**Kick-off: automatic pallet wrapping machine**

Our customer builds packing lines for drinks, tile and dry-goods plants, and wants an automatic machine that wraps loaded pallets in stretch film and lays a plastic sheet on top against dust and rain. It will buy about 60 a year, at a middle price.

**Loads.** From 500 mm square to 1,300 mm wide by 1,200 mm long, up to 1,800 mm high and 1,500 kg. Many are loose stacks that topple easily. The film must tie the load to its pallet, and the sheet must hang over all four edges.

**Work.** At least 25 loads an hour, each with a top sheet, two shifts a day in a dusty indoor hall. Between roll changes nobody should have to touch the film. Setting up for another load width may take ten minutes by hand. Film is the main running cost, so stretch it to at least 2.2 times its length.

**Interfaces.**
- The plant's conveyors continue at both ends, 495 mm above the floor.
- Wrapping film is 500 mm wide on a 76 mm core, up to 20 kg a roll. Top sheet film is 1,800 mm wide.
- Supply is 380 V three-phase, 3 kW running, and air at 0.5 to 0.6 MPa.

**Space.** The floor area is 6 m wide by 8.5 m along the line, guarding and controls included. Nothing may stand higher than 5.1 m.

**Safety and service.** Nobody may reach moving parts while the machine runs, yet pallets must pass freely. Opening any access must stop it. Anything that needs service out of reach from the floor needs permanent access that carries 1,500 N.

Processes and suppliers are open.

---

## What the loads ask for

The largest load has a half diagonal of √(650² + 600²) = 885 mm, and its top stands at 495 + 1,800 = 2,295 mm. Whatever goes round it must clear that circle and lift film from pallet height to above the top. At 25 loads an hour, each has 144 s.

## Turning the film, not the load

| Choice | Alternative | Why it loses |
|---|---|---|
| Arm turns round a standing load | Turntable | At 14.8 rpm (1.55 rad/s) the corner feels 1.55² × 0.885 = 2.1 m/s², over 0.2 g, and loose stacks topple |
| Arm | Ring round the load | A true ring over 2 m across must be made and lifted whole, for speed that we don't need |
| Four-post gantry | One column with a bracket | The column must stand outside the 1.62 m sweep; about 300 kg × 9.81 × 1.7 m = 5 kN·m would bend it constantly |
| Sheet unit on its own portal | Sheet unit over the wrapping place | Its arms would have to leave the boom's sweep for every load |

The portal stands downstream. A load runs through to it, takes its sheet and returns 3.2 m to be wrapped. A very loose load can be wrapped first and again after sheeting.

The gantry is 3,600 × 1,800 × 3,600 mm, of 140 × 140 × 4 tube. Splices at 2,520 mm divide it for transport.

## Hanging an arm from a bearing

Mast, carriage, film and lift drive are estimated at 170 kg, 1.39 m out. Their moment is 170 × 9.81 × 1.39 = 2.3 kN·m. On the slewing ring's 228 mm roller circle this is equivalent to 2 × 2.3 / 0.228 = 20 kN, against 173 kN static. The 140 × 120 × 4 boom sees about 38 MPa at its cable hole.

Inertia is about 170 × 1.4² = 330 kg·m², and 370 with the boom and its counterweight. A 2 s start needs 370 × 1.55 / 2 = 290 N·m. A 1.1 kW motor, 20:1 worm and 96:20 gears give 550 N·m. The motor plate centres on the big gear's tube, which fixes the 174 mm centre distance without measuring.

A slip ring feeds the arm, so it never unwinds.

## Film: stretched before it reaches the load

A brake would make the load pull the stretch out of the film. Two driven rollers do it instead, geared 83:33, or 2.5 times. About 45 N should then reach the load. Film demand is 5.0 m × 14.8 = 74 m/min; the fast roller gives 69 at 50 Hz and 83 at 60 Hz.

The carriage with film is estimated at 85 kg, 830 N. Its lift gives 1,760 N at 92 mm/s through one 08B chain. Each turn climbs 92 × 60 / 14.8 = 373 mm, so 500 mm film overlaps by 127 mm before it narrows. Acetal slides run on bright flat bars.

## Holding and cutting the tail

Two jaws beside the conveyor hold the film's end. Each cylinder gives 402 N on a 60 mm lever; after friction that is 22 N·m, or 107 N at the middle of the rubber. An arm on the low side tie swings in 83°, wipes the tail down with foam pads and pushes a hot wire through the film. It slides in two U-bolts to suit the load's width.

## Drawing a sheet over the top

A carriage climbs two hanging chains. One cross shaft drives both sides, so it stays level. It weighs some 200 kg, 2 kN; the drive gives 5.2 kN. Grippers draw the film 1,400 mm along two cantilevers, then a beam clamps it and a hot wire cuts it.

## Carrying 1,500 kg on rollers

Rollers stand at 127 mm pitch, so a 1,200 mm pallet rests on nine: 14,700 / 9 = 1,630 N each, against 300 kg rated. At 5% rolling resistance the load needs 735 N × 0.04 m = 29 N·m; each section's drive gives 117 N·m at 60 Hz, at which the conveyors run.

## Sixty a year: saw, laser, fold and weld

No piece justifies a mould or die. Tubes are cut square or mitred, most plates are flat profiles, and the slewing ring's seats are machined after welding.

| Pieces | Material | Process |
|---|---|---|
| Gantry, boom, mast, portal | S235 hollow section | Sawn, drilled, welded, painted |
| Bearing plate; hub flange | S235; S355 | Laser-cut; turned. Ring seats faced after welding |
| Arm and stretch gears | C45 | Turned, hobbed, induction hardened, bores ground |
| Carriage floor and roof | S235, 12 mm | Laser-cut, bearing seats bored |
| Stretch rollers | C45, NBR sleeve | Turned, sleeve bonded |
| Slides, bushes | Acetal | Milled, turned |
| Puller bar | Aluminium 6061-T6 | Sawn, drilled, welded |
| Conveyor channels | S355, 6 mm | Laser-cut, folded |
| Fence | S235 tube, bought mesh | Sawn, welded, powder coated |
| Cabinet, guards | DC01 | Laser-cut, folded, powder coated |

Gearmotors, slewing ring, slip ring, conveyor rollers, cylinders, chains, the deck's gate and controls are bought. Bearings are sealed against dust; the stretch rollers' 6004s must be ordered with seals, which the model's parts list doesn't name.

## Wires and hoses that move

Each motor has its own screened cable. Arm cables climb inside a post, pass the slip ring and boom, and reach the carriage by a cable chain on the mast. A second chain serves the sheet carriage. The clamp's and wipe arm's valves sit on a gantry post, with hoses in a duct below; the sheet carriage carries its own.

## Building and servicing it

1. Weld and paint the side frames and top frame; bolt the splices.
2. Hang ring, boom and gear, then the arm drive, slip ring, mast and carriage.
3. Fit ladder and platform; stand the portal.
4. Lay floor ducts and conveyors, then fit clamp, wipe arm and valves.
5. Erect fence and cabinet; connect and set limits.

The arm drive is serviced from a railed deck at 3,600 mm, reached by a caged ladder behind its own switched gate. Its railing ends 1,100 mm above the beams, but only 1,096 mm above the 4 mm plate; its posts must grow by 4 mm to meet ISO 14122-3. A self-closing gate at the ladder shuts against its post, so it opens only over the deck. Film is threaded through a door on the carriage.

## Verdict on the brief

| Target | Verdict |
|---|---|
| Load size | Met: the carriage clears a radius of over 1,000 mm against 885; film reaches 2,796 mm |
| 1,500 kg | Met for a 1,200 mm pallet: 1,630 N a roller. **Missed for the shortest**: 500 mm may rest on only three rollers, and a stiff pallet mostly on two of them, so 600 kg is its limit until the rollers are rated 1,500 / 2 = 750 kg |
| Loose stacks | Not turned while wrapped; conveyor starts to be tested |
| Film ties load to pallet | Not yet shown: it starts 51 mm over the rollers and covers 93 mm of a 144 mm pallet, less half of what the film narrows; its stretched width must be measured before release |
| Sheet over all edges | Met on paper: 250 mm at the sides, but only about 85 mm at the leading edge; stopping accuracy to be tested |
| 25 loads an hour | To be tested: with the conveyors at 60 Hz, 26 s in from the infeed curtain, 14 s sheeting, 13 s back and 42 s wrapping make about 95 s a load, and 137 s if wrapped twice, against the 144 s allowed. At 50 Hz that would be 145 s. The curtain's move will add some 3 s |
| Film stretch 2.2 | Met by gearing, 2.5; slip to be tested |
| No hands on the film | To be tested |
| Width change in ten minutes | To be tested: four nuts |
| Conveyor height, film rolls | Met: rollers' tops at 495 mm; 20 kg of film is about 250 mm across, and 260 fits; the 1,800 mm sheet lies between plates 1,940 mm apart |
| 6 × 8.5 m, 5.1 m high | Met as drawn: about 5.3 × 7.4 m, railing and ladder at 4.7 m. To be tested with the infeed's guards: at least 8.1 m long, and at a walk of 1.6 m/s the 0.4 m left allows relay and brake only 0.4 / 1.6 = 0.25 s |
| Permanent access, 1,500 N | **Partly missed**: the deck serves the arm drive, but the lift drive at 3.27 m, the slewing ring's grease nipples at 3.43 m and the chain nuts on top of the portal need a mobile platform until the deck has grease lines to the ring, a guarded hatch with a switch on the safety relay, under which the arm is turned to bring the lift drive, and a railed walkway to the portal. Deck beam 34 MPa if one takes the whole load; the 4 mm plate is to be proof-loaded |
| 380 V, 3 kW | Not yet shown: motors that run together are rated 2.64 kW at their shafts; conveyors stand still then. At some 80% efficiency full load draws 2.64 / 0.8 = 3.3 kW, so the true draw is to be worked out, and the sheet carriage must wait for the arm if it passes 3 kW |
| Air 0.5 to 0.6 MPa | To be tested at 0.5 MPa: the jaws' 107 N must hold the film's 45 N, or they need larger cylinders |
| Every access stops it | Met: switches on the gates, the carriage door and the cabinet's door, whose locks alone would stop nothing; light curtains at the openings, whose muting sensors for loads aren't in the model yet |
| No reach to moving parts | **Missed at the infeed** without added side guards and a curtain further out, at the outfeed until its curtain is taller, and at both gates, which stand within 1 m of the sweep and have no locks. On the right the arm passes under 0.5 m from the fence, within arm's reach over a 1.83 m one; so the fence stands 2.28 m high and its gates 2.2 m, and reach over them is to be tested to ISO 13857. The ladder cage starts above them, at 2.41 m |
| Two shifts, dust | Life of chains, slides, gears and welds to be worked out for 25 × 16 = 400 loads a day, then tested |
| Middle price | Not costed; to be done before release |

The infeed curtain stands about 630 mm from the sweep. The 8 N·m motor brake gives 8 × 96 = 770 N·m, so the arm needs 370 × 1.55 / 770 = 0.75 s to stop. A person walks 1.2 m in that time. The plant's infeed must therefore have side guards, with the curtain at their outer end: 1.2 m + 0.13 m of reach through its beams = 1.33 m from the sweep, and more for the relay's and brake's delay. It must reach up to 2.4 m, for over today's 1.7 m top ISO 13855 reckons with a longer reach. So must the outfeed's, about 0.5 m from the puller's far end: the puller has to stop within (0.5 − 0.13) / 1.6 = 0.23 s, and the sheet carriage sooner still, for its arms end nearer to the curtain; both are still to be worked out. Both gates need locks that hold until the arm stands still.

Other trade-offs: the carriage's lowest bolt heads pass about 15 mm over the rollers, which buys the low film edge. With the wipe arm slid right back, its bow should pass the jaws by about 20 mm, to be checked on the first machine. One chain holds the film carriage, so nobody may stand under it. It needs a catch that grips the guide bars if the chain breaks.

Six things are still to be worked out, and the model that follows doesn't have them:

- the infeed's side guards and outer curtain, and the outfeed's taller curtain, from the measured delay of relay and brake and with the plant's conveyor
- the gates' locks, and the signal that the arm stands still
- the sensors that mute both curtains for a load
- the grip and release of the film carriage's catch
- the deck's hatch and grease lines, and the supports of the walkway to the portal
- rollers for 750 kg, with their axles, bearings and side channels

I hold back its release until all of them are in it.

design.py (build123d, millimetres) builds the pieces and their assembly, and ends with product, the parts list, where each made piece names the folder of its shop programs. Its other words: bodies: what moves as one, the first standing still; joins: how the copies of a body hold; joints: a tree, each at 0 in the pose drawn; stops: copies that meet at the end of a range; loops: pins that close a linkage; couples: gears, screws, belts and cables; springs: their two ends; cables: drawn only; order: each copy with the way it comes from, and how far; show: about six seconds of the product at work; stands: false if it is held, hung or bolted down; mounted: what a wall, door or bench holds; carries: the load of its use; yearly: how many are made in a year; spec: the ratings, loads, sizes and flows of such a product; drives: what moves each axis; tools: tool points with their payload. Part 1 of 8:

FILE: design.py
"""Inline rotary-arm pallet wrapper with top sheet unit, roller conveyor, fence and control cabinet."""

import math
from collections import namedtuple
from contextlib import contextmanager
from functools import cache
from types import SimpleNamespace

from build123d import *


def polar(radius, angle):
    return Vector(radius, 0).rotate(Axis.Z, angle)


def circle_of(diameter, count, start=0):
    return [tuple(polar(diameter / 2, start + k * 360 / count))[:2] for k in range(count)]


def corners(wide, deep, x=0, y=0):
    return [(x + a * wide / 2, y + b * deep / 2) for a in SIDES for b in SIDES]


def pitch_radius(chain, teeth):
    return chain.pitch / 2 / math.sin(math.pi / teeth)


@cache
def chain_run(chain, teeth, other, links, phase=90):
    """A closed chain round a sprocket at the origin, with a tooth gap at phase, and another on +x: their distance, the pins, the other's phase."""
    r1, r2, centres = pitch_radius(chain, teeth), pitch_radius(chain, other), links * chain.pitch / 2
    for _ in range(30):
        lean = math.asin((r1 - r2) / centres)
        wrap = other * (0.5 - lean / math.pi)
        run = (links - wrap - teeth * (0.5 + lean / math.pi)) / 2
        centres = run * chain.pitch / math.cos(lean)
    top, far = 90 - math.degrees(lean), Vector(centres, 0)
    first, pins = (top - phase) * teeth / 360 % 1, []
    for s in (first + k for k in range(links)):
        if s < run:
            pins.append(polar(r1, top) + polar(s * chain.pitch, top - 90))
        elif s < run + wrap:
            pins.append(far + polar(r2, top - (s - run) * 360 / other))
        elif s < 2 * run + wrap:
            pins.append(far + polar(r2, -top) + polar((s - run - wrap) * chain.pitch, -top - 90))
        else:
            pins.append(polar(r1, -top - (s - 2 * run - wrap) * 360 / teeth))
    return SimpleNamespace(chain=chain, radii=(r1, r2), top=top, centres=centres, pins=pins, phase=top - (first - run) % 1 * 360 / other)


UP = Vector(0, 0, 1)
RIGHT = Vector(1, 0, 0)
BACK = Vector(0, 1, 0)
DOWN = -UP
LEFT = -RIGHT
FRONT = -BACK
SIDES = (-1, 1)
ON_BASE = (Align.CENTER, Align.CENTER, Align.MIN)

# Screws, by thread diameter: class 8.8; on drives and moving parts each has a lock nut or medium thread lock
PITCH = {4: 0.7, 5: 0.8, 6: 1, 8: 1.25, 10: 1.5, 12: 1.75, 14: 2, 22: 1.5, 25: 1.5}
CLEAR = {4: 4.5, 5: 5.5, 6: 6.6, 8: 9, 10: 11, 12: 13.5, 14: 15.5}  # ISO 273 medium
WIDE = {5: 7, 6: 8, 8: 11, 10: 13, 12: 15}  # where a weldment sets the holes; a washer or a plate covers each
HEXAGON = {6: (10, 4, 5.2), 8: (13, 5.3, 6.8), 10: (16, 6.4, 8.4), 12: (18, 7.5, 10.8), 14: (21, 8.8, 12.8)}  # across flats, head, nut
SOCKET = {4: (7, 3), 5: (8.5, 4), 6: (10, 5), 8: (13, 6), 10: (16, 8)}  # head, key
KEY = {15: (5, 5, 3), 20: (6, 6, 3.5), 25: (8, 7, 4), 28: (8, 7, 4)}  # DIN 6885 by shaft: width, height, depth in the shaft
KEY_LONG = 20
LEAD_IN = 1
SET_SCREW_LONG = 10
WASHER = {6: (12, 1.6, 6.4), 8: (16, 1.6, 8.4), 10: (20, 2, 10.5), 12: (24, 2.5, 13), 14: (28, 2.5, 15)}  # ISO 7089: outside, thickness, bore
DOWEL = (8, 24)  # ISO 2338

# Bought drive parts
Chain = namedtuple("Chain", "pitch roller inner wide high tooth hub_long")  # ISO 606
CHAIN_08B = Chain(12.7, 8.51, 7.75, 17, 11.8, 7.2, 28)
CHAIN_06B = Chain(9.525, 6.35, 5.72, 13.5, 8.2, 5.3, 25)
ANCHORED_08B = CHAIN_08B._replace(wide=11.3)  # a chain that carries a slide is drawn by its inner links
Attachment = namedtuple("Attachment", "high wide long thick holes")
ATTACHMENT = Attachment(8.9, 36.4, 23.2, 1.5, 25.4)  # ISO 606 K2 for 08B
HOIST_KEY = 28
Worm = namedtuple("Worm", "centres reach half flange circle spigot bolt shaft motor_d motor_long")
WORM_75 = Worm(75, 111, 60, 200, 165, 110, 10, 28, 175, 330)
WORM_50 = Worm(50, 90, 43, 136, 115, 90, 8, 25, 138, 215)
WORM_40 = Worm(40, 80, 36, 120, 100, 60, 8, 20, 122, 190)
MOTOR_FLANGE = 10
Unit = namedtuple("Unit", "bore long wide centres bolt bolt_long flange high rim inner")  # oval flanged bearing units
UCFL204 = Unit(20, 113, 60, 90, 10, 25, 12, 25.5, 28.2, 35)
UCFL205 = Unit(25, 130, 68, 99, 14, 30, 14, 27, 33.8, 36.5)
SENSOR = (50, 26, 32)
SENSOR_HOLES = 34
SENSOR_GAP = 6
SENSOR_REACH = SENSOR[1] / 2 + 1 + SENSOR_GAP  # from a switch's middle to the steel that it senses
SENSOR_BRACKET = (30, 122, 6)
BRACKET_STEP = 4
PHOTOCELL_STEP = 34
BRACKET_FOOT = 37
BUFFER_D = 30
BUFFER_HIGH = 20
STOP_BLOCK = (32, 30, 25)
STOP_AXIS = 16
EYE_BOLT = (25, 14, 12.1)  # DIN 444 M12: head, thickness, bore
EYE_BOLT_LONG = 120
EYE_BOLT_THREAD = 100
IDLER_RIM = 24
IDLER_WIDE = 18
EYE_BOLT_SPAN = IDLER_WIDE + 2 * WASHER[12][1] + EYE_BOLT[1]
LUG_END = (0, 22, 4.5)  # where an earth wire enters its ring lug
CLIP = (22, 13, 1)  # cushioned P-clip: bore, width, band
CLIP_REACH = 22  # from its bundle to its screw
CLIP_HIGH = CLIP[0] / 2 + CLIP[2]

# Gantry; the arm's axis is x = y = 0, and the conveyor runs along y
GANTRY_WIDE = 3600
GANTRY_DEEP = 1800
GANTRY_HIGH = 3600
POST = 140
GANTRY_TUBE = (POST, POST, 4)  # wall
POST_X = (GANTRY_WIDE - POST) / 2
POST_Y = (GANTRY_DEEP - POST) / 2
BEAM_Z = GANTRY_HIGH - POST / 2
CROSS_LONG = GANTRY_DEEP - 2 * POST
FOOT = 260
FOOT_THICK = 15
ANCHORS = 200
SPLICE = 230
SPLICE_THICK = 12
SPLICE_BOLTS = 184
SPLICE_Z = 2520
LOWER_POST_LONG = SPLICE_Z - SPLICE_THICK - FOOT_THICK
LOW_TIE_Z = 270
HIGH_TIE_Z = 2790
BRIDGE_X = 260
KNEE_TUBE = (90, 90, 4)
KNEE_REACH = 68
CABLE_HOLE = 50
POST_ENTRY_Z = 110
BEAM_EXIT_X = -120
BEARING_PLATE = (620, 820, 15)
RING_TOP = GANTRY_HIGH - POST - BEARING_PLATE[2]
RING_D = 295
RING_SPLIT = 228
RING_BORE = 160
RING_HIGH = 35
RING_OUTER_BOLTS = circle_of(270, 12, 15)
RING_INNER_BOLTS = circle_of(184, 12)
CASE_WALL = (340, 65, 20)
CASE_WALL_Y = (-190, 310)
CASE_BOLT_X = 140
CASE_DOWEL_X = -105
HOME_FLAG = (6, 40, 98)
HOME_FLAG_X = 203
RIVET_HOLE = 11
HOME_SWITCH_X = HOME_FLAG_X + HOME_FLAG[0] / 2 + SENSOR_REACH
RAILING_LEFT = -270
RAILING_END_BOLT_Y = 200
TIE_PAD = (180, 320, 12)
TIE_PAD_BOLTS = corners(150, 280)
VALVE_BOX_Z = 1000
VALVE_BOX_BOLTS = corners(90, 320)

# Platform and ladder
DECK_TUBE = (60, 60, 4)
DECK_Y = 445
DECK_THICK = 4
DECK_START = BRIDGE_X + POST / 2
DECK_END = POST_X - POST / 2
DECK_BOLT_X = (520, 1450)
RAIL = 40
RAILING_TUBE = (RAIL, RAIL, 2)
RAILING_RIGHT = 1770
RAILING_HIGH = 1100
RAILING_LONG = RAILING_RIGHT - RAILING_LEFT
DECK_GATE_LOW = 530  # over the deck, level with the knee rail
DECK_GATE_HINGE = 500
DECK_GATE_PIN = 18  # from the post's face
DECK_GATE_THICK = 8
STILE = 30
STILE_TUBE = (STILE, STILE, 2)
LADDER_X = 1990
LADDER_Y = 260
LADDER_TOP = 4700
LADDER_FOOT = (70, 70, 6)
LADDER_FOOT_SHIFT = 17  # the stile stands in one corner of its foot, and the anchor in the opposite one
LADDER_ANCHOR = 19
RUNG_D = 26.9
RUNG_WALL = 3.2
FIRST_RUNG = 207
RUNG_PITCH = 267
RUNGS = 13
RUNG_Z = [*(FIRST_RUNG + k * RUNG_PITCH for k in range(RUNGS)), GANTRY_HIGH - RUNG_D / 2]  # the last carries the threshold
THRESHOLD_WIDE = 460
HOOP_BAR = (5, 30)
HOOP_X = 2370
HOOP_PITCH = 565  # the cage starts at 2410, over the fence and its gate
HOOPS = 5
HOOP_RADIUS = LADDER_Y + STILE / 2
HOOP_LEG = HOOP_X - LADDER_X + STILE / 2
CAGE_BAR_D = 20
CAGE_BAR_WALL = 1.5
CAGE_SIDE_X = 2290
CAGE_LONG = (HOOPS - 1) * HOOP_PITCH + HOOP_BAR[1]
CLAMP_PLATE = (200, 120, 8)
U_BOLT_Y = 296
U_BOLT_SPAN = 155
U_BOLT_LONG = 165
STAY_TUBE = (20, STILE, 3)

# Rotary arm; in its own frame x runs out along the boom
ARM_ANGLE = 33  # its home: the carriage stands clear of the pallet's way
MODULE = 3
GEAR_TEETH = 96
PINION_TEETH = 20
BACKLASH = 0.2
GEAR_HUB = 220
GEAR_HUB_HIGH = 20
GEAR_FACE = 35
SPIGOT = 4
PINION_Y = MODULE * (GEAR_TEETH + PINION_TEETH) / 2
PINION_FACE = 39
PINION_HUB = 50
PINION_LONG = 56
PINION_Z = RING_TOP + GEAR_HUB_HIGH - 2
PINION_SCREW = 48
PINION_KEY = 45
MOTOR_PLATE_Z = GANTRY_HIGH - POST + CASE_WALL[1]
MOTOR_PLATE_THICK = 12
ARM_MOTOR_Z = MOTOR_PLATE_Z + MOTOR_PLATE_THICK
CENTRE_TUBE_D = 50
CENTRE_TUBE_BORE = 38
CENTRE_SEAT = 46
CENTRE_SEAT_LONG = 30
CENTRE_TUBE_LONG = 170
CENTRE_BUSH = (60, 68, 3)  # seat, flange and its thickness
GREASE_HOLE = 50  # over the teeth of the gear
GREASE_HOLE_Y = -135
GEAR_TOP = RING_TOP + GEAR_HUB_HIGH + GEAR_FACE
SLIP_RING_D = 135
SLIP_RING_HIGH = 125
SLIP_COLLAR = 68
SLIP_COLLAR_HIGH = 16
SLIP_RING_Z = 3565
STAY_X = -75
STAY_HIGH = 80
STAY_FOOT = 45
STAY_BOLTS = 30
STAY_THICK = 3
BOOM_TUBE = (140, 120, 4)
BOOM_TAIL = -1095
BOOM_HEAD = 1470
BOOM_Z = 3270
BOOM_TOP = BOOM_Z + BOOM_TUBE[0] / 2
BOOM_UNDER = BOOM_Z - BOOM_TUBE[0] / 2
BOOM_SIDE = BOOM_TUBE[1] / 2
HUB_D = 280
HUB_THICK = 16
HUB_STEP = 3
NECK_D = 102
NECK_WALL = 6
HUB_RIB_THICK = 8
HUB_RIB_ANGLE = 15
HUB_Z = RING_TOP - RING_HIGH - HUB_STEP - HUB_THICK
WEIGHT = (120, 100, 200)
WEIGHT_X = -975
WEIGHT_BOLTS = corners(130, 80)
MAST = 120
MAST_TUBE = (MAST, MAST, 4)
MAST_X = 1390
MAST_FOOT = 600
MAST_SEAM = 850
MAST_FLANGE = (250, 196, 12)
MAST_FLANGE_X = 1350
MAST_BOLTS = corners(206, 160)
MAST_TOP = BOOM_UNDER - 2 * MAST_FLANGE[2]
GUSSET = 90
GUSSET_THICK = 8
GUSSET_Y = 44
LIFT_TEETH = 19
LIFT_X = 1352.5
LIFT_RUN = chain_run(ANCHORED_08B, LIFT_TEETH, LIFT_TEETH, 426)
IDLER_Z = BOOM_Z - LIFT_RUN.centres
TAKE_UP_BAR = (40, 15, 166)
MAST_SLOT = 28
MAST_SLOT_HIGH = 150
CHAIN_GUIDE = (25, 40, 15)
CHAIN_GUIDE_Y = 23
CHAIN_GUIDE_Z = 780
CHAIN_GUIDE_SCREWS = 22
GUIDE = (30, 20)  # bright flat bar
GUIDE_TOP = 3050
LIFT_PAD_THICK = 12
BOOM_CABLE_X = 1130
LIFT_RANGE = (-450, 1300)  # at the bottom the film's edge runs 51 over the rollers, and covers 93 of a pallet's 144
CUT_LIFT = -420  # where the film is clamped and cut
SLIDE = (85, 46, 70)
SLIDE_Z = (1190, 1440)
SLIDE_BOLT_Y = 97
SLIDE_BOLTS = 40
SLIDE_CAP = 6
LIMIT_X = 1408
SLIDE_ENDS = [z + end for z, end in zip(SLIDE_Z, LIFT_RANGE)]
LIMIT_LEAD = 5  # a slide cap trips its switch so far before the buffer
LIMIT_Z = [z + s * (SLIDE[2] / 2 - LIMIT_LEAD) for s, z in zip(SIDES, SLIDE_ENDS)]
# A cable chain hangs in a U from its two end links; the one is screwed to the frame, over the highest place of the bend, the other to the
# carriage. Links as drawn: those near the fixed end, those of each leg of the U, and those of the bend.
CableChain = namedtuple("CableChain", "wide high pitch radius back screws fixed leg bend")
CABLE_CHAIN = CableChain(54, 36, 36, 62, 12, 20, 8, 12, 5)
LOOP_LONG = CABLE_CHAIN.leg * CABLE_CHAIN.pitch
LOOP_GAP = 11
CHAIN_HANG = LOOP_LONG + (CABLE_CHAIN.fixed - 0.5) * CABLE_CHAIN.pitch  # from the bend, which rises by 650, up to the fixed end's screws
TROUGH = (60, 40, 1.5)
TROUGH_LONG = 900  # of a section
TROUGH_SCREWS = (18, 738)  # the upper pair of one section takes the chain's fixed end
Trough = namedtuple("Trough", "low top bend")
MAST_TROUGH = Trough(1000, 2800, 1036)
MAST_CHAIN_X = 1427
MAST_LOOP_Y = -MAST / 2 - LOOP_GAP - CABLE_CHAIN.back - CABLE_CHAIN.radius
MAST_LEAD_Z = 3110  # the cables leave the boom ahead of the lift drive, and pass it outside
MAST_LEAD_X = {-1: MAST_CHAIN_X, 1: 1437}
MAST_CLIP_X = 1370
MAST_CLIP_Z = {-1: (2900,), 1: (2900, 2250, 1600, 950)}
ARM_CABLE_HOLE = 36

# Film carriage, in the arm's frame; it takes 500 mm film on a 76 mm core, up to 260 across. From the roll the film passes the turning
# roller, wraps the slow roller by 207 degrees and the fast one by 135 the other way round, and leaves over the dancer at about 45 N.
CARRIAGE_FRONT = 1070
CARRIAGE_BACK = 1295
CARRIAGE_END = 335
SPINE_HALF = 110
SPINE_THICK = 15
SPINE_BOLT_Y = (-85, 0, 85)
SPINE_X = CARRIAGE_BACK - SPINE_THICK / 2
CARRIAGE_FLOOR = 980
CARRIAGE_CLEAR = 536
CHEEK_THICK = 12
CARRIAGE_ROOF = CARRIAGE_FLOOR + CARRIAGE_CLEAR
CARRIAGE_TOP = CARRIAGE_ROOF + CHEEK_THICK
FAST_TEETH = 33  # 2.52 to 1
SLOW_TEETH = 83
STRETCH_MODULE = 2
STRETCH_FACE = 12
STRETCH_HUB = 34
FEED_TEETH = 15
FEED_ANGLE = 50
FEED_TRAVEL = 6  # the motor slides to tension its chain
STRETCH_SCREW = (STRETCH_FACE + CHAIN_06B.hub_long) / 2
SLOW_TURN = 90 + (180 - 90 * FAST_TEETH) / SLOW_TEETH  # brings a gap opposite a tooth
FEED_RUN = chain_run(CHAIN_06B, FEED_TEETH, FEED_TEETH, 42, -FEED_ANGLE)
FAST = Vector(1160, 175)
SLOW = FAST + polar(STRETCH_MODULE * (FAST_TEETH + SLOW_TEETH) / 2, -90)
FEED = FAST + polar(FEED_RUN.centres, FEED_ANGLE)
STRETCH_Z = CARRIAGE_TOP + 7.5  # underside of the gears
FEED_Z = CARRIAGE_TOP + 36
SLEEVE_D = 80
SLEEVE_LONG = 510
CORE_D = 26
JOURNAL = 20
CORE_END = 15
BEARING_D = 42  # 6004: k5 on the core, H7 in the plates; the lower one is clamped and the upper one floats
BEARING_RIM = 27
BEARING_SEAT = 42.02
RETAINER_THICK = 3
BEARING_CLAMP_THICK = 6
Inline = namedtuple("Inline", "flange holes spigot shaft head_d head_long motor_d motor_long")
FEED_MOTOR = Inline(124, 102, 60, 15, 100, 70, 120, 210)
SPINDLE = Vector(1470, 235)
SPINDLE_D = 25
SPINDLE_LONG = 533
FILM_D = 240
FILM_WIDE = 500
FILM_CORE = 76
CONE_D = 100
CONE_FLANGE = 16
CONE_SEAT = 36
CONE_LONG = 80  # it tapers up to the spindle, so that a roll finds its seat
TURN_ROLLER = Vector(1245, 130)
FILM_ROLLER_D = 40
FILM_AXLE = 12
NIP_ROLLER_D = 30
DOOR_PIVOT = Vector(1100, -40)
DOOR_FACE = -25
DOOR_EDGES = (-32, 165)
DOOR_DEEP = 36
DOOR_THICK = 4
DOOR_GAP = 7
DOOR_HIGH = CARRIAGE_CLEAR - 2 * DOOR_GAP
NIP_BUSH = (14, 20, 2)  # hole, flange and its thickness
NIP_PRESS = 0.5  # the shut door sets the nip rollers so far into the rubber
NIP_LONG = DOOR_HIGH - 2 * (DOOR_THICK + NIP_BUSH[2])
DOOR_WINDOW = (66, 245, 130, 410)
DOOR_SWING = 80
STOP_RADIUS = 23
DOOR_PIN_ANGLE = 40
NIP_ROLLERS = [SLOW - DOOR_PIVOT + polar((SLEEVE_D + NIP_ROLLER_D) / 2 - NIP_PRESS, a) for a in (135, 225)]
CATCH_Y = 66
CATCH_Z = 502
CATCH_SCREWS = 22
CATCH = (36, 14, 48)
DANCER = Vector(1094, 190)
DANCER_ANGLE = 165
DANCER_LONG = 70
DANCER_SWING = 20
PIVOT_D = 12
CAM_ANGLE = 75
CAM_PIN = 52
CAM_STOP = 32
SPRING_LONG = 50
SPRING_D = 11
SPRING_WIRE = 1.4
DANCER_SENSOR = Vector(1112, 275)
BUSH_D = 16
BUSH_FLANGE = 24
BUSH_COLLAR = 3.8
DOOR_COLLAR = DOOR_GAP - 0.2
COVER = (232, 405, 72, 1.5)
COVER_AT = Vector(1184, 132.5)
COVER_BOLTS = [(1240, -40), (1165, 300)]
PHOTO_EYE = Vector(1275, -115)
COVER_HOLE = 16
CHAIN_BLOCK = (70, 60, 10)
CHAIN_BLOCK_Z = 1315
CHAIN_BLOCK_BOLTS = 46
ATTACHMENT_Y = (-CHAIN_08B.pitch, CHAIN_08B.pitch)
LOOP_BRACKET_Z = MAST_TROUGH.bend + LOOP_LONG - CABLE_CHAIN.pitch / 2
LOOP_BRACKET_BOLTS = (-50, -75)
LOOP_BRACKET_THICK = 4

# Conveyors; in a section's own frame y runs from its driven end, and the chains lie on -x
PASS_HEIGHT = 495
ROLLER_D = 80
ROLLER_WALL = 3
ROLLER_AXLE = 18
ROLLER_TEETH = 14
ROLLER_Z = PASS_HEIGHT - ROLLER_D / 2
CONVEYOR_HALF = 640
ROLLER_RUN = chain_run(CHAIN_08B, ROLLER_TEETH, ROLLER_TEETH, 34)
CONVEYOR_RUN = chain_run(CHAIN_08B, ROLLER_TEETH, ROLLER_TEETH, 46, 180)
ROLLER_PITCH = ROLLER_RUN.centres
CHAIN_ROWS = (16, 38, 60)
ROLLER_START = 75
DRIVEN_ROLLER = 3
Section = namedtuple("Section", "name start turn rollers legs photocells")
WRAP_SECTION = Section("Wrap", -1700, 0, 24, (180, 1560, 2960), ((1, 2286),))
OUTFEED_SECTION = Section("Outfeed", 3781, 180, 19, (251, 2208), ((-1, 2250), (1, 10)))  # it stops a 1200 pallet under the middle of the sheet
CHANNEL_THICK = 6
CHANNEL_LOW = 385
CHANNEL_TOP = 488
CHANNEL_FLANGE = 46
GUARD_THICK = 2
GUARD_Z = PASS_HEIGHT - 2
GUARD_LIP = 467
GUARD_BOLT_Z = 478
GUARD_BOLT_STEP = 6
LEG_TUBE = (60, 60, 3)
LEG_X = 612
LEG_FOOT = (70, 130, 8)
LEG_TIE = (45, 45, 2.5)
LEG_TIE_Z = 287
CONVEYOR_MOTOR = Inline(160, 130, 80, 25, 125, 170, 150, 290)
CONVEYOR_MOTOR_X = -525
CONVEYOR_MOTOR_Z = ROLLER_Z - CONVEYOR_RUN.centres
CHAIN_CASE = (200, 190)
CHAIN_CASE_THICK = 6
MOUNT_THICK = 10
MOUNT_TRAVEL = 10  # the motor slides down to tension its chain
MOUNT_SLOT = 10
CONVEYOR_KEY = 40
CONVEYOR_WHEEL = CHAIN_08B._replace(hub_long=CONVEYOR_KEY + 4)

# Top sheet unit; it takes film 1800 wide. The film runs over the front support roller and under the guide bar onto the table, in whose
# notches the grippers take its edge. When they have drawn it out, the clamp beam holds it on the table, and the hot wire rises through the
# taut film just past the lip. The grippers let the sheet go, and the clamp holds the new edge until they have it.
COLUMN = 100
PORTAL_TUBE = (COLUMN, COLUMN, 4)
PORTAL_X = 1045
PORTAL_Y = 2250
PORTAL_HIGH = 3372
PORTAL_FOOT = (150, 240, 12)
PORTAL_INSIDE = PORTAL_X - COLUMN / 2
PORTAL_BEAM_Z = 3285
PORTAL_TIE_Z = 90
CLIMB_X = 915
PULL_TEETH = 15
# Each hanging chain turns under an idler, half round its sprocket and over a second idler
WRAP_LINKS = 13  # what this detour adds to the chain
WRAP_RADII = (pitch_radius(CHAIN_08B, LIFT_TEETH), pitch_radius(CHAIN_08B, PULL_TEETH))
WRAP_RISE = sum(WRAP_RADII)
WRAP_RUN = WRAP_RISE + (WRAP_LINKS - (LIFT_TEETH + PULL_TEETH) / 2) * CHAIN_08B.pitch / 2
WRAP_PHASE = WRAP_RISE / CHAIN_08B.pitch % 1  # of a pitch, from where the chain meets an idler to the next roller
IDLER_BOSS_D = 30
IDLER_Y = PORTAL_Y - WRAP_RADII[1]
CLIMB_Y = IDLER_Y - WRAP_RUN
CLIMB_Z = 1710
CLIMB_PINS = range(-120, 117)
CHAIN_PAD = (130, 80, 8)
SIDE_X = 970
SIDE_THICK = 12
SIDE_Y = (2045, 2725)
SIDE_Z = (1560, 1872)
SHEET_RANGE = (-500, 1300)
WHEEL_D = 50
WHEEL_FLANGE = 84
WHEEL_RIM = 7
WHEEL_WIDE = 44.6
WHEEL_PIN = 20
WHEEL_COLLAR = (30, 3)
WHEEL_HEXAGON = (24, 5)  # a spanner on it turns the eccentric bush, and sets the wheel on its track
WHEEL_THROW = 1.5
WHEEL_BUSH_LONG = WHEEL_COLLAR[1] + WHEEL_WIDE + 0.4 + WHEEL_HEXAGON[1]
TRACK = (30, 4, 2130)  # bright flat bar
TRACK_X = 1018
TRACK_Z = 1050
WHEEL_Z = (1605, 1833)
WHEELS = [(PORTAL_Y + s * ((COLUMN + WHEEL_D) / 2 + TRACK[1] + 0.05), z) for s in SIDES for z in WHEEL_Z]
SHEET_LIMIT_X = 1064
SHEET_LIMIT_Z = [z + end for z, end in zip(WHEEL_Z, SHEET_RANGE)]
TIE_TUBE = (50, 50, 2.5)
FRONT_TIE = (2080, 1612)
REAR_TIE = (2640, 1835)
TIE_CLIP = (420, REAR_TIE[0] - 10)
TIE_SLEEVE = 18
CLIMB_BOX_X = 755
CLIMB_BOX = (110, 124)
CLIMB_OFFSET = 125
CLIMB_MOTOR = (140, 290)
TORQUE_LUG = 16
CLIMB_KEY = 63
SUPPORT_D = 60
SUPPORT_AXLE = 15
SUPPORT_Y = (2350, 2440)
SUPPORT_Z = 1690
SHEET_ROLL_D = 110
SHEET_WIDE = 1800
CANTILEVER = (40, 80, 4)
CANTILEVER_Y = (2630, 4385)
CANTILEVER_UNDER = 1650
CANTILEVER_END = 12
PULL_Y = 2565
PULL_HOME = 2805
PULL_STROKE = 1400
PULL_RUN = chain_run(ANCHORED_08B, PULL_TEETH, PULL_TEETH, 288)
PULL_BAR = (60, 20)
PULL_BAR_HALF = 1000
PULL_BAR_TOP = CANTILEVER_UNDER - 1.9
PULL_X = 872
PULL_WORM_X = SIDE_X + SIDE_THICK + WORM_40.reach
PULL_Z = PULL_BAR_TOP + CHAIN_BLOCK[2] + ATTACHMENT.high + PULL_RUN.radii[0]
SADDLE = (80, 150, 94)  # it reaches past the puller's centre of gravity, so that the grippers run level
SADDLE_PLAY = (5, 2)  # for the tolerance of painted tube and of the welded frame
SADDLE_BOLTS = 60
SADDLE_CAP = (56, 3)
PULL_ENDS = (PULL_HOME - SADDLE[1] / 2, PULL_HOME + PULL_STROKE + SADDLE[1] / 2)
PULL_SWITCH_Z = 1790
GRIPPER_X = 600
GRIPPER_REACH = 301
GRIPPER_BOLTS = 30
GRIPPER_STROKE = 8
SHEET_WIRE = (2455, 1572)
TABLE_Y = (2320, 2445)
TABLE_TOP = 1587
TABLE_THICK = 1.5
TABLE_NOTCH = (64, 38)
TABLE_TUBE = (40, 20, 2)
TABLE_BEAM_Y = 2385
SHEET_BEAM_HALF = 955
SHEET_CLAMP = (2395, 1639)  # middle of its beam
SHEET_CUTTER = (2502, 1675)  # middle of its beam
CLAMP_STRIP = 10  # the stroke squeezes it by 3
WIRE_CHEEK = (30, 6)
ROD_SLEEVE = (16, 50)
ROD_NUT = (17, 5)  # ISO 8675
BRAKE_RING = (50, 4)  # squeezed to 3
SHEET_VALVES = (70, 90, 45)
SHEET_VALVES_AT = (2690, 1660)
EYE_STALK = (20, 6, 290)  # its eye stops the carriage 240 over the load
EYE_STALK_X = 745
EYE_STALK_TURN = 125  # toward the middle of the load
SHEET_GUIDE_D = 25
SHEET_GUIDE_Y = 2345
SHEET_GUIDE_GAP = 3
PORTAL_CHAIN_X = -1128
PORTAL_CHAIN_Y = 2285
PORTAL_TROUGH = Trough(400, 3100, 1336)
PORTAL_LOOP_Y = PORTAL_CHAIN_Y + LOOP_GAP + CABLE_CHAIN.back + CABLE_CHAIN.radius
PORTAL_BRACKET_Y = PORTAL_LOOP_Y + CABLE_CHAIN.radius + CABLE_CHAIN.back
PORTAL_BRACKET_Z = PORTAL_TROUGH.bend + LOOP_LONG - CABLE_CHAIN.pitch / 2
JUNCTION = (80, 300, 55)
JUNCTION_Z = 1370
JUNCTION_SCREWS = 280
DUCT_TUBE = (40, 70, 1.5)
DUCT_Z = 520
DUCT_LONG = 480
DUCT_HOLE = 32

# Round air cylinders; all have a rod end of M10 x 1.25
Air = namedtuple("Air", "bore stroke tube cap nose rod reach dead")
CUTTER_AIR = Air(25, 50, 26.5, 30, 22, 10, 28, 64)  # ISO 6432
JAW_AIR = Air(32, 125, 33.6, 38, 30, 12, 34, 70)
SHEET_AIR = CUTTER_AIR._replace(stroke=25)
LUG_REACH = 28  # from a cylinder to the face that carries its lug
AIR_CAP = 17
AIR_ROD = 10
AIR_ROD_PITCH = 1.25
AIR_THREAD = 22
AIR_EYE = 12

# Cut-and-wipe arm; its pivot stands on the low right tie
STAND = (*TIE_PAD[:2], 15)
STAND_Z = LOW_TIE_Z + POST / 2 + TIE_PAD[2]
STAND_CLEAR = 140
STAND_FLOOR = STAND_Z + STAND[2]
STAND_ROOF = STAND_FLOOR + STAND_CLEAR
STAND_WEB = (120, 20)
STAND_WEB_Y = 100
STAND_WEB_BOLT = 40
ACTUATOR = (190, 96, 84)
ACTUATOR_BOLTS = corners(50, 76)
CRANK = 60
CRANK_TUBE = (CRANK, CRANK, 3)
CRANK_Z = STAND_FLOOR + STAND_CLEAR / 2
CRANK_X = 1410
CRANK_TOP = 1227
WIPE_SWING = 83
WIPE = 40
WIPE_PLATE = (315, 76, 10)  # the arm slides 90 back and 315 forward in its U-bolts, for loads from 1300 down to 500 wide
WIPE_PLATE_X = CRANK_X + CRANK / 2 + 5 - WIPE_PLATE[0] / 2
WIPE_CLAMP_X = (1150, 1250)
WIPE_CLAMP_SPAN = WIPE + 9
WIPE_CLAMP_LONG = 65
WIPE_TUBE = (WIPE, WIPE, 2)
WIPE_Y = (CRANK + WIPE) / 2 + WIPE_PLATE[2]
WIPE_Z = 1075
WIPE_TIP = 560
WIPE_TAIL = 1575
PAD_X = (588, 644)
PAD_D = 55
PAD_LONG = 485
PAD_ROD = 16
CUTTER_NOSE_X = 850
CUTTER_Y = WIPE_Y - WIPE / 2 - LUG_REACH
CUTTER_LUG_THICK = 8
CUTTER_THICK = 25
CUTTER_X = CUTTER_NOSE_X - CUTTER_AIR.reach - CUTTER_THICK
BOW_Y = WIPE_Y + 44
BOW_THICK = 6
BOW_BEND_X = 780
BOW_ANGLE = 125  # the bow is bent forward, so that its wire meets the whole height of the film before its back can
BOW_BACK = (165, 185)  # from the bend; it swings outside the jaws and the hood bolts with the arm slid right back
BOW_WIRE = 220  # from the bend
BOW_TAB = 60
WIRE_Z = (567, 1087)
WIRE_EDGE = 10
INSULATOR = (16, 24)
BOW_BOLT = 20
CUTTER_REGULATOR = (30, 40, 30)
CUTTER_REGULATOR_AT = (1422, 1150)

# Film clamp. The front jaw rises before the last turn lays the film round it; the rear jaw then folds the film onto it.
CLAMP_X = (680, 885)
CLAMP_HALF = 430
CLAMP_HIGH = 550
CLAMP_SKIN = 1.5
CLAMP_BASE_X = 1035
CLAMP_BASE_THICK = 8
CLAMP_WEB_X = 770
CLAMP_WEB_THICK = 12
CLAMP_WEB_HALF = 110
CLAMP_HOOD_BOLT = 80
CLAMP_BUTTON = (786, 445)  # opens and shuts the jaws when a new roll is threaded
CLAMP_BASE_WINDOW = (150, 270)  # under the hood
JAW_Y = 25
JAW_Z = 470
JAW_TIP = 793
JAW_LEVER = 60
JAW_THICK = 12
JAW_RUBBER = 4
JAW_X = CLAMP_WEB_X + BUSH_COLLAR + 0.1
JAW_ROD_X = JAW_X + JAW_THICK + 7.5
ROD_EYE_REACH = 43
JAW_OUT = JAW_AIR.stroke - 2
JAW_BOSS = 15
JAW_ANCHOR_Z = JAW_Z + JAW_LEVER - ROD_EYE_REACH - JAW_AIR.reach - JAW_OUT - JAW_AIR.stroke - JAW_AIR.dead - AIR_EYE

# Valve box on the rear right post
VALVE_BOX = (320, 380, 110, 2)
VALVE_LID = 18
VALVE_PORT = 44
VALVE_PORTS = (0, 100)
VALVE_PLATE = (130, 350, 6)
VALVES = (180, 90, 60)
VALVES_AT = (0, -30)
REGULATOR = (130, 60, 60)
REGULATOR_AT = (0, 90)
POST_DUCT = (80, 76, 1.5)

# Fence; in a bay's own frame x runs from post to post, and the outside is -y
FENCE_POST = 60
FRAME = 25
FENCE_TUBE = (FENCE_POST, FENCE_POST, 1.5)  # wall
FENCE_HIGH = 2282
FENCE_FOOT = (150, 150, 6)
FRAME_TUBE = (FRAME, FRAME, 1.5)
PANEL_GAP = 10
PANEL_LOW = 135
TAB = (8, 30, 36)
TAB_Z = (317, 2100)
SLEEVE = {6: (10, 7), 8: (13, 9)}  # outside and bore, by bolt: it bears on a tube's far wall, which keeps the tube from being crushed
PANEL_HIGH = FENCE_HIGH - PANEL_LOW - FRAME
STILE_X = FENCE_POST / 2 + PANEL_GAP + FRAME / 2
BAYS = {"Wide": 1135, "Side": 1000, "Narrow": 435}
SPLAY = 6  # the right side turns out to pass the ladder, which is climbed through a gate of its own
SIDE_BAYS = 7  # the fence runs on past the top sheet unit's arms
FENCE_LEFT = (-2172, -2250)  # the front left post, and the gate's hinge post
FENCE_RIGHT = (830, -2370)
WIRE_D = 3
MESH_PITCH = 30
MESH_LAP = 4
GATE_BAY = 690
GATE = 30
GATE_TUBE = (GATE, GATE, 2)
GATE_GAP = 6
GATE_LOW = 100
GATE_TOP = 2200
GATE_RAIL_Z = 908
GATE_SWING = 180
GATE_X = FENCE_POST / 2 + GATE_GAP + GATE / 2
GATE_Y = (GATE - FENCE_POST) / 2
GATE_HIGH = GATE_TOP - GATE_LOW - GATE
GATE_HINGE_Z = (380, 1940)
HANDLE_Z = 925
HANDLE_BOLTS = 120
GATE_SWITCH_X = 600
SWITCH_PAD = (25, 10, SENSOR[0])
HINGE_D = 14
HINGE_HALF = 36
HINGE_PIN = 8
HINGE_LEAF = 28
HINGE_BOLTS = [(18, z) for z in (9, 27)]
GATE_PIN = ((FENCE_POST + GATE_GAP) / 2, -(FENCE_POST + HINGE_D) / 2 - 1)
LADDER_GATE_SWING = 177.9  # its handle meets the next panel
LADDER_SWITCH_Z = 1560
CURTAIN = (30, 30, 1500)
CURTAIN_Z = 200
CURTAIN_REACH = 38
CURTAIN_LUG = (30, 6, 53)
STOP_STATION = (68, 68, 55)
STOP_STATION_Z = 1200
STOP_GLAND_X = 20
STOP_PAD = (30, 10, 100)

# Control cabinet; its own origin is the front left corner of the shell, on the floor
CABINET_AT = (2160, -2360)
CABINET_WIDE = 830
CABINET_DEEP = 330
CABINET_HIGH = 1680
CABINET_SKIN = 1.5
CABINET_LID = 3
CABINET_RETURN = 30
PLINTH = 76
PLINTH_FLANGE = 36
PLINTH_THICK = 3
CABINET_LOW = PLINTH + CABINET_LID
CABINET_TOP = CABINET_HIGH - CABINET_LID
STRIP_HIGH = 140
CABINET_DOOR_Z = (197, 1613)
CABINET_DOOR_DEEP = 20
FASCIA_Z = 1622
CABINET_HINGE_Z = (300, 1550)
CABINET_SWING = 120
CABINET_PIN = Vector(-HINGE_D / 2 - 1, 0)
DOOR_STAY_PINS = (150, 450)
DOOR_STAY_Y = 25
DOOR_STAY = (22, 3)
LEDGE = (40, 8, 500)
STIFFENER_THICK = 6
DOOR_STAY_Z = CABINET_LOW + STRIP_HIGH + LEDGE[1]
LOCK_X = 745
LOCK_Z = (400, 1415)
LOCK = (28, 128, 8)
TONGUE = (28, 3)
TONGUE_RAMP = (16, 15)  # length and angle of the wing that draws the door in by 4
MAIN_SWITCH_AT = (205, 1492)
SCREEN_AT = (408, 1388)
SCREEN = (188, 142)
SCREEN_SCREWS = corners(170, 124)
LEGEND_AT = (408, 1198)
LEGEND = (222, 228, 1.5)
LAMPS = [(LEGEND_AT[0] + 51 * (k - 1.5), 1268) for k in range(4)]
BUTTONS = {"Mode selector": (341, 1200), "Start button": (408, 1200), "Stop button": (475, 1200), "Reset button": (376, 1116),
    "Emergency stop": (440, 1116)}
PANEL_HOLE = 22.5  # IEC 60947-5-1
FAN_HOOD = (250, 480, 80)
FAN_AT = (145, 1260)
FAN_SCREWS = corners(200, 400)
EYES = [(x, 45) for x in (45, CABINET_WIDE - 45)]
PLUG_D = 72
PLUG_AT = (2900, -1400)
Gland = namedtuple("Gland", "thread long flats collar high bore nut nut_high")  # EN 62444, pitch 1.5
SMALL_GLAND = Gland(12, 7, 15, 5, 21, 7, 18, 5)
LARGE_GLAND = Gland(25, 9, 30, 7.2, 30, 17, 32, 6)
# The cables that leave the cabinet, by diameter; each motor has a screened one of its own, apart from the signals
OUTLETS = {"gate": 4, "front curtain": 5, "ladder gate": 4, "rear stop": 5, "rear curtain": 5, "photocell": 4, "home": 5, "valves": 10,
    "arm signals": 10, "portal signals": 9, "gantry earth": 5, "conveyor earth": 5, "cutter wire": 9, "sheet wire": 9, "wrap motor": 10,
    "arm motor": 10, "lift motor": 10, "feed motor": 10, "climb motor": 9, "pull motor": 9, "outfeed motor": 9, "mains": 14}
GLAND_PITCH = 23
GLAND_Z = (115, 170, 225)
CHASSIS = (720, 1260, 3)
CHASSIS_Z = 890
CHASSIS_BOLTS = corners(660, 1200)
CHASSIS_STANDOFF = 20
CHASSIS_Y = CABINET_DEEP - CABINET_SKIN - CHASSIS_STANDOFF
INVERTER = (72, 150, 140)
INVERTERS = [(90 * (k - 3), -110) for k in range(7)]
RESISTOR = (40, 135, 20)  # it takes the power of the sinking sheet carriage
RESISTOR_SEAT = Pos(150, 605) * Rot(0, 0, -90)  # above all else on the chassis, for its heat
DIN_LONG = 600  # EN 60715, 35 x 7.5
DIN_Y = (470, 230, -470)
DIN_SCREWS = 570
MODULES = {"Circuit breakers": ((144, 82, 70), (-195, 0)), "Contactor pair": ((92, 80, 90), (-60, 0)),
    "Power supply": ((56, 100, 100), (35, 0)), "Heater transformer": ((100, 90, 90), (140, 0)),
           "Plc": ((200, 90, 80), (-160, 1)), "Safety relay": ((45, 100, 110), (0, 1)), "Brake relays": ((80, 80, 65), (90, 1)),
               "Terminal row": ((540, 56, 48), (0, 2))}  # size; place along a rail, and which
TRUNKING = (620, 40, 60)
TRUNKING_Y = (350, 115)

# Covered floor ducts: from the cabinet under the fence, along the gantry to the portal, and across to the conveyor and the left fence
FLOOR_DUCT = (80, 50, 1.5)
SHORT_DUCT = 660
BRANCH_DUCT = 1100
MAIN_DUCT_X = 1907
MAIN_DUCT_Y = (-1040, PORTAL_Y)
MAIN_DUCT_OPEN = (660, 900)
FENCE_LEAD_Y = 470
WRAP_BRANCH_Y = 560
LEFT_BRANCH = (-1000, 2420)


# -------------------- Shapes that several pieces share --------------------


def at(x=0, y=0, z=0, up=UP, right=None):
    """A place with its own z along up and its own x along right."""
    right = right if right is not None else BACK if abs(up.X) > 0.99 else RIGHT
    return Location(Plane((x, y, z), x_dir=right, z_dir=up))


def sized(points, d, x=0, y=0):
    return [(u + x, v + y, d) for u, v in points]


def span(x0, x1, y0, y1):
    return [(x0, y0), (x1, y0), (x1, y1), (x0, y1)]


def boss(start, way, d, long, mode=Mode.ADD):
    """Adds a cylinder to the part being built."""
    with Locations(Plane(start, z_dir=way)):
        Cylinder(d / 2, long, align=ON_BASE, mode=mode)


def drill(start, way, d, deep):
    boss(start, way, d, deep, Mode.SUBTRACT)


def drill_all(holes):
    if holes:
        add([Solid.make_cylinder(d / 2, deep, Plane(start, z_dir=way)) for start, way, d, deep in holes], mode=Mode.SUBTRACT)


def block(x0, x1, y0, y1, z0, z1, mode=Mode.ADD):
    """Adds a box to the part being built."""
    with Locations(((x0 + x1) / 2, (y0 + y1) / 2, (z0 + z1) / 2)):
        Box(abs(x1 - x0), abs(y1 - y0), abs(z1 - z0), mode=mode)


def pocket(*limits):
    block(*limits, Mode.SUBTRACT)


def box_tube(section, long, mitres=(0, 0), holes=()):
    """Hollow section along z, long on its axis. A mitre leans an end by its angle as x grows. Holes: start, way, d, depth."""
    wide, high, wall = section
    low, top = (math.tan(math.radians(m)) * (wide / 2 + 0.5) for m in mitres)
    with BuildPart() as tube:
        with BuildSketch(Plane.XY.offset(-wide)):
            RectangleRounded(wide, high, 2 * wall)
            RectangleRounded(wide - 2 * wall, high - 2 * wall, wall, mode=Mode.SUBTRACT)
        extrude(amount=long + 2 * wide)
        with BuildSketch(Plane.XZ):
            edge = wide / 2 + 0.5
            Polygon((-edge, -low), (edge, low), (edge, long + top), (-edge, long - top), align=None)
        extrude(amount=high, both=True, mode=Mode.INTERSECT)
        drill_all(holes)
    return tube.part


def sunk_bolt(section, z, side, d, access):
    """A bolt hole in the wall toward side * y, and a hole for the head and its driver in the other wall."""
    return [((0, way * section[1] / 2, z), FRONT * way, size, section[1] / 2) for way, size in ((side, d), (-side, access))]


def sleeved_bolt(section, x, z, side, d):
    """A bolt hole in the wall toward side * y, and a hole for its sleeve in the other wall."""
    return [((x, y, z), *rest) for (_, y, z), *rest in sunk_bolt(section, z, side, SLEEVE[d][1], SLEEVE[d][0] + 0.5)]


def sleeve_long(section):
    return section[1] - section[2] + 0.5


def bolt_sleeve(section, d):
    return round_bar(SLEEVE[d][0], sleeve_long(section), SLEEVE[d][1])


def round_bar(d, long, bore=0, holes=()):
    with BuildPart() as bar:
        Cylinder(d / 2, long, align=ON_BASE)
        if bore:
            drill((0, 0, 0), UP, bore, long)
        drill_all(holes)
    return bar.part


def flat_bar(wide, high, long, holes=()):
    with BuildPart() as bar:
        Box(wide, high, long, align=ON_BASE)
        drill_all(holes)
    return bar.part


def blank(outline, thick, holes=(), windows=(), corner=0, edge_holes=()):
    """Flat plate on z = 0. Holes: x, y, d. Windows: x, y, wide, high, corner radius."""
    with BuildPart() as flat:
        with BuildSketch() as face:
            Polygon(*outline, align=None)
            if corner:
                fillet(face.vertices(), corner)
            for x, y, d in holes:
                with Locations((x, y)):
                    Circle(d / 2, mode=Mode.SUBTRACT)
            for x, y, wide, high, radius in windows:
                with Locations((x, y)):
                    RectangleRounded(wide, high, radius, mode=Mode.SUBTRACT)
        extrude(amount=thick, dir=UP)
        drill_all(edge_holes)
    return flat.part


def plate(wide, deep, thick, holes=(), windows=(), corner=3, edge_holes=()):
    return blank(span(-wide / 2, wide / 2, -deep / 2, deep / 2), thick, holes, windows, corner, edge_holes)


def bend_radius(thick):
    return thick if thick <= 4 else 1.5 * thick


def folded(line, thick, start, end, holes=(), plane=Plane.XY):
    """Sheet whose one face follows line on the plane, with the metal on the left, from start to end along the plane's normal."""
    points, radius = [Vector(p) for p in line], bend_radius(thick)
    ways = [(b - a).normalized() for a, b in zip(points, points[1:])]
    lefts = [UP.cross(w) for w in (ways[0], *ways, ways[-1])]
    others = [p + (m + n) * (thick / (1 + m.dot(n))) for p, m, n in zip(points, lefts, lefts[1:])]
    with BuildPart() as sheet:
        with BuildSketch(plane.offset(start)) as profile:
            Polygon(*points, *others[::-1], align=None)
            for k in range(1, len(points) - 1):
                inner, outer = (others[k], points[k]) if ways[k - 1].cross(ways[k]).Z > 0 else (points[k], others[k])
                fillet(profile.vertices().sort_by_distance(inner)[0], radius)
                fillet(profile.vertices().sort_by_distance(outer)[0], radius + thick)
        extrude(amount=end - start)
        drill_all(holes)
    return sheet.part


def tray(wide, deep, high, thick, holes=(), windows=()):
    """Sheet on z = 0 with four flanges folded up, and relieved corners."""
    relief = bend_radius(thick) + thick + 0.5
    x, y = wide / 2, deep / 2
    with BuildPart() as pan:
        add(folded([(-x, high), (-x, 0), (x, 0), (x, high)], thick, relief - y, y - relief, plane=Plane.XZ))
        add(folded([(-y, high), (-y, 0), (y, 0), (y, high)], thick, relief - x, x - relief, plane=Plane.YZ))
        for u, v, d in holes:
            drill((u, v, 0), UP, d, thick)
        for u, v, w, h in windows:
            pocket(u - w / 2, u + w / 2, v - h / 2, v + h / 2, 0, thick)
    return pan.part


def turned(section):
    """A half section of (diameter, z) points, revolved about z."""
    with BuildPart() as round_part:
        with BuildSketch(Plane.XZ):
            Polygon(*[(d / 2, z) for d, z in section], align=None)
        revolve(axis=Axis.Z)
    return round_part.part


def key_shape(shaft, z, long=KEY_LONG, play=0):
    """A DIN 6885 A key where it lies in a shaft along z, on the +x side."""
    wide, height, deep = KEY[shaft]
    with BuildPart() as key:
        with BuildSketch(Plane((shaft / 2 - deep, 0, z), x_dir=UP, z_dir=RIGHT)):
            SlotOverall(long - play, wide - play)
        extrude(amount=height)
    return key.part


def keyed_shaft(d, start, end, keys=(), lead=0):
    with BuildPart() as shaft:
        boss((0, 0, start), UP, d, end - start)
        if lead:
            chamfer(shaft.edges().group_by(Axis.Z)[-1], lead)
        for z, long in keys:
            add(key_shape(d, z, long), mode=Mode.SUBTRACT)
    return shaft.part


def keyway_floor(shaft):
    return shaft / 2 - KEY[shaft][2] + KEY[shaft][1] + 0.3


def keyed_bore(shaft, z0, z1):
    drill((0, 0, z0), UP, shaft, z1 - z0)
    pocket(0, keyway_floor(shaft), -KEY[shaft][0] / 2, KEY[shaft][0] / 2, z0, z1)


def hexagon(flats, high):
    with BuildPart() as prism:
        with BuildSketch():
            RegularPolygon(flats / 2, 6, major_radius=False)
        extrude(amount=high)
    return prism.part


def hex_bolt(d, long):
    with BuildPart() as bolt:
        add(hexagon(*HEXAGON[d][:2]))
        boss((0, 0, 0), DOWN, d, long)
    return bolt.part


def hex_nut(d, flats=None, high=None):
    with BuildPart() as nut:
        add(hexagon(flats or HEXAGON[d][0], high or HEXAGON[d][2]))
        drill((0, 0, 0), UP, d, d)
    return nut.part


def lock_nut(d):
    with BuildPart() as nut:
        add(hexagon(HEXAGON[d][0], HEXAGON[d][2]))
        boss((0, 0, 0), UP, 0.9 * HEXAGON[d][0], HEXAGON[d][2] + 0.3 * d)
        drill((0, 0, 0), UP, d, 2 * d)
    return nut.part


def u_bolt(d, apart, long, radius):
    """Square U-bolt; the inside of its bow lies on z = 0."""
    with BuildPart() as bolt:
        with BuildLine(Plane.XZ):
            FilletPolyline((-apart / 2, long), (-apart / 2, -d / 2), (apart / 2, -d / 2), (apart / 2, long), radius=radius)
        with BuildSketch(Plane((-apart / 2, 0, long))):
            Circle(d / 2)
        sweep()
    return bolt.part

def cap_screw(d, long):
    with BuildPart() as cap:
        boss((0, 0, 0), UP, SOCKET[d][0], d)
        boss((0, 0, 0), DOWN, d, long)
        add(Pos(0, 0, 0.45 * d) * hexagon(SOCKET[d][1], d), mode=Mode.SUBTRACT)
    return cap.part


def set_screw(d, long):
    with BuildPart() as grub:
        boss((0, 0, 0), DOWN, d, long)
        add(Pos(0, 0, -0.65 * d) * hexagon(d / 2, d), mode=Mode.SUBTRACT)
    return grub.part


def shoulder_screw(d, long, thread, thread_long):
    """ISO 7379; the shoulder's end lies on z = 0."""
    with BuildPart() as pin:
        boss((0, 0, 0), DOWN, thread, thread_long)
        boss((0, 0, 0), UP, d, long)
        boss((0, 0, long), UP, 1.5 * d, 0.7 * d)
        add(Pos(0, 0, long + 0.3 * d) * hexagon(d / 2, d), mode=Mode.SUBTRACT)
    return pin.part


def tube_plug(section, head=3, deep=15):  # its ribs are drawn as they sit
    wide, high, wall = section
    with BuildPart() as plug:
        with BuildSketch():
            RectangleRounded(wide, high, 2 * wall)
        extrude(amount=head)
        with BuildSketch():
            RectangleRounded(wide - 2 * wall, high - 2 * wall, wall)
            Rectangle(wide - 2 * wall - 5, high - 2 * wall - 5, mode=Mode.SUBTRACT)
        extrude(amount=-deep)
    return plug.part


def grommet(hole, wall):
    """Its flange lies on z = 0, the wall below."""
    return turned([(hole - 5, -wall - 2), (hole + 2, -wall - 2), (hole + 2, -wall), (hole, -wall), (hole, 0), (hole + 6, 0), (hole + 6, 2),
        (hole - 5, 2)])


def chain_loop(run):  # roller chain with its plates drawn as two bands
    chain, far = run.chain, Vector(run.centres, 0)
    with BuildPart() as loop:
        with BuildSketch(Plane.XY.offset(chain.inner / 2), Plane.XY.offset(-chain.wide / 2)):
            for grow, mode in ((chain.high / 2, Mode.ADD), (-chain.high / 2, Mode.SUBTRACT)):
                r1, r2 = (r + grow for r in run.radii)
                with BuildLine():
                    ThreePointArc(polar(r1, run.top), (-r1, 0), polar(r1, -run.top))
                    Line(polar(r1, -run.top), far + polar(r2, -run.top))
                    ThreePointArc(far + polar(r2, -run.top), far + (r2, 0), far + polar(r2, run.top))
                    Line(far + polar(r2, run.top), polar(r1, run.top))
                make_face(mode=mode)
        extrude(amount=(chain.wide - chain.inner) / 2, dir=UP)
        add([Solid.make_cylinder(chain.roller / 2, chain.inner + 2, Plane((pin.X, pin.Y, -1 - chain.inner / 2))) for pin in run.pins],
            clean=False)
    return loop.part


@cache
def toothed_disc(chain, teeth):
    """ISO 606 teeth, centred on z = 0, with a gap on +x."""
    pitch, seat, lean = pitch_radius(chain, teeth), 0.51 * chain.roller, 55
    end = Vector(pitch, 0) + polar(seat, 180 - lean)
    tip = end + polar(0.36 * chain.pitch, 90 - lean)
    with BuildPart() as disc:
        with BuildSketch():
            with BuildLine():
                for k in range(teeth):
                    a, b, c, d, e = (Vector(p).rotate(Axis.Z, k * 360 / teeth)
                        for p in ((tip.X, -tip.Y), (end.X, -end.Y), (pitch - seat, 0), end, tip))
                    Line(a, b)
                    ThreePointArc(b, c, d)
                    Polyline(d, e, a.rotate(Axis.Z, 360 / teeth))
            make_face()
        extrude(amount=chain.tooth / 2, both=True)
    return disc.part


def sprocket(chain, teeth, bore, hub):
    """Finished-bore sprocket: hub toward +z, keyway on +x, set screw on +y."""
    with BuildPart() as wheel:
        add(toothed_disc(chain, teeth))
        boss((0, 0, 0), UP, hub, chain.hub_long - chain.tooth / 2)
        keyed_bore(bore, -chain.tooth, chain.hub_long)
        drill((0, 0, chain.hub_long / 2), BACK, 6, hub)
    return wheel.part


def idler_sprocket(chain, teeth, rim):
    with BuildPart() as wheel:
        add(toothed_disc(chain, teeth))
        Cylinder(20, 12)  # outer ring of its sealed bearing
        Cylinder(rim / 2 + 0.05, 12, mode=Mode.SUBTRACT)
    return wheel.part


def motor(d, long):
    """Induction motor along z with fins, fan cowl, and its terminal box on +y."""
    with BuildPart() as case:
        with BuildSketch():
            Circle(0.42 * d)
            with PolarLocations(0.44 * d, 20, 9):
                Rectangle(0.09 * d, 3)
        extrude(amount=0.66 * long)
        boss((0, 0, 0), UP, d, 10)
        boss((0, 0, 0.66 * long), UP, d, 0.34 * long)
        chamfer(case.edges().group_by(Axis.Z)[-1], 0.09 * d)
        with Locations((0, 0, long)):
            with GridLocations(0.1 * d, 0, 6, 1):
                Box(0.05 * d, 0.5 * d, 6, mode=Mode.SUBTRACT)  # air slots
        block(-0.27 * d, 0.27 * d, 0.3 * d, 0.74 * d, 14, 14 + 0.54 * d)
        block(-0.29 * d, 0.29 * d, 0.68 * d, 0.76 * d, 14 - 0.02 * d, 14 + 0.56 * d)
    return case.part


def terminal(d):
    """The cable entry in the lid of a motor's terminal box."""
    return Pos(0, 0.76 * d, 14 + 0.27 * d)


def worm_motor_seat(size, hand, box):
    return at(size.centres, hand * 1.5 * size.centres, size.reach, BACK * hand, box.cross(BACK * hand))


def worm_gearmotor(size, hand, box):
    """Output flange on z = 0, gear case above it, motor toward hand * y with its terminal box toward box."""
    a = size.centres
    with BuildPart() as case:
        with BuildSketch(Plane.XY.offset(size.reach - size.half)):
            with Locations((0.24 * a, 0)):
                RectangleRounded(2.88 * a, 2.3 * a, 0.3 * a)
        extrude(amount=2 * size.half)
        boss((0, 0, 0), UP, size.flange, MOTOR_FLANGE)
        boss((0, 0, 0), DOWN, size.spigot - 0.1, 3)
        boss((0, 0, 0), UP, 1.5 * a, size.reach + size.half + 5)
        boss((a, 0, size.reach), BACK * hand, 1.3 * a, 1.5 * a)
        add(worm_motor_seat(size, hand, box) * motor(size.motor_d, size.motor_long))
        drill((0, 0, -3), UP, size.shaft + 15.1, size.reach + 23)
        for x, y in circle_of(size.circle, 4, 45):
            drill((x, y, 0), UP, CLEAR[size.bolt], MOTOR_FLANGE)
    return case.part


def output_shaft(d, inside, long, key=KEY_LONG):
    """The moving part of a gearmotor: its journal above z = 0, its keyed end below."""
    with BuildPart() as shaft:
        boss((0, 0, -3), UP, d + 15, inside + 2.9)
        boss((0, 0, 0), DOWN, d - 0.04, long)
        chamfer(shaft.edges().group_by(Axis.Z)[0], 1)
        add(key_shape(d, 4 + key / 2 - long, key, 0.04))
    return shaft.part


def hollow_output(d, z0, z1):
    """The moving part of a hollow-shaft drive, with its wheel in the middle."""
    with BuildPart() as sleeve:
        boss((0, 0, z0), UP, d + 15, z1 - z0)
        boss((0, 0, (z0 + z1) / 2), UP, d + 30, 15)
        keyed_bore(d, z0, z1)
    return sleeve.part


def output_room(d, z0, z1):
    """Cuts the room for a hollow output from its case."""
    drill((0, 0, z0), UP, d + 15.1, z1 - z0)
    drill((0, 0, (z0 + z1) / 2 - 0.1), UP, d + 32, 15.2)


def inline_gearmotor(size):
    """Helical gearmotor: square flange on z = 0, gear head and motor above it."""
    with BuildPart() as case:
        add(plate(size.flange, size.flange, MOTOR_FLANGE, sized(corners(size.holes, size.holes), CLEAR[8]), corner=8))
        boss((0, 0, 0), DOWN, size.spigot - 0.1, 3)
        boss((0, 0, 0), UP, size.head_d, size.head_long)
        add(Pos(0, 0, size.head_long) * motor(size.motor_d, size.motor_long))
        drill((0, 0, -3), UP, size.shaft + 15.1, size.head_long - 7)
    return case.part


def unit_housing(size):
    """Oval flanged bearing unit with its outer ring: back on z = 0, bolts on x."""
    ear, hub = (size.long - size.centres) / 2, size.wide / 2
    side = math.degrees(math.acos((hub - ear) / (size.centres / 2)))
    a, b = polar(hub, side), Vector(size.centres / 2, 0) + polar(ear, side)
    with BuildPart() as housing:
        with BuildSketch():
            with BuildLine():
                for s in SIDES:
                    ThreePointArc((-a.X, s * a.Y), (0, s * hub), (a.X, s * a.Y))
                    ThreePointArc((s * b.X, b.Y), (s * size.long / 2, 0), (s * b.X, -b.Y))
                    for t in SIDES:
                        Line((s * a.X, t * a.Y), (s * b.X, t * b.Y))
            make_face()
        extrude(amount=size.flange, dir=UP)
        boss((0, 0, 0), UP, size.wide - 4, size.high)
        boss((0, 0, size.flange + 6), BACK, 6, hub + 5)  # grease nipple
        drill((0, 0, 0), UP, size.rim + 0.1, size.high)
        for s in SIDES:
            drill((s * size.centres / 2, 0, 0), UP, size.bolt + 2, size.flange)
    return housing.part


def unit_ring(size):
    with BuildPart() as ring:
        boss((0, 0, 2), UP, size.rim, size.inner - 2)
        drill((0, 0, 0), UP, size.bore, size.inner)
        drill((0, 0, size.inner - 4.5), FRONT, 6, size.rim)
    return ring.part


def block_sensor(face=20):
    """Back on z = 0, two screws on x, active face toward -y."""
    with BuildPart() as sensor:
        add(plate(*SENSOR, [(s * SENSOR_HOLES / 2, 0, CLEAR[4]) for s in SIDES]))
        boss((0, 0, face), FRONT, 18, SENSOR[1] / 2 + 1)
    return sensor.part
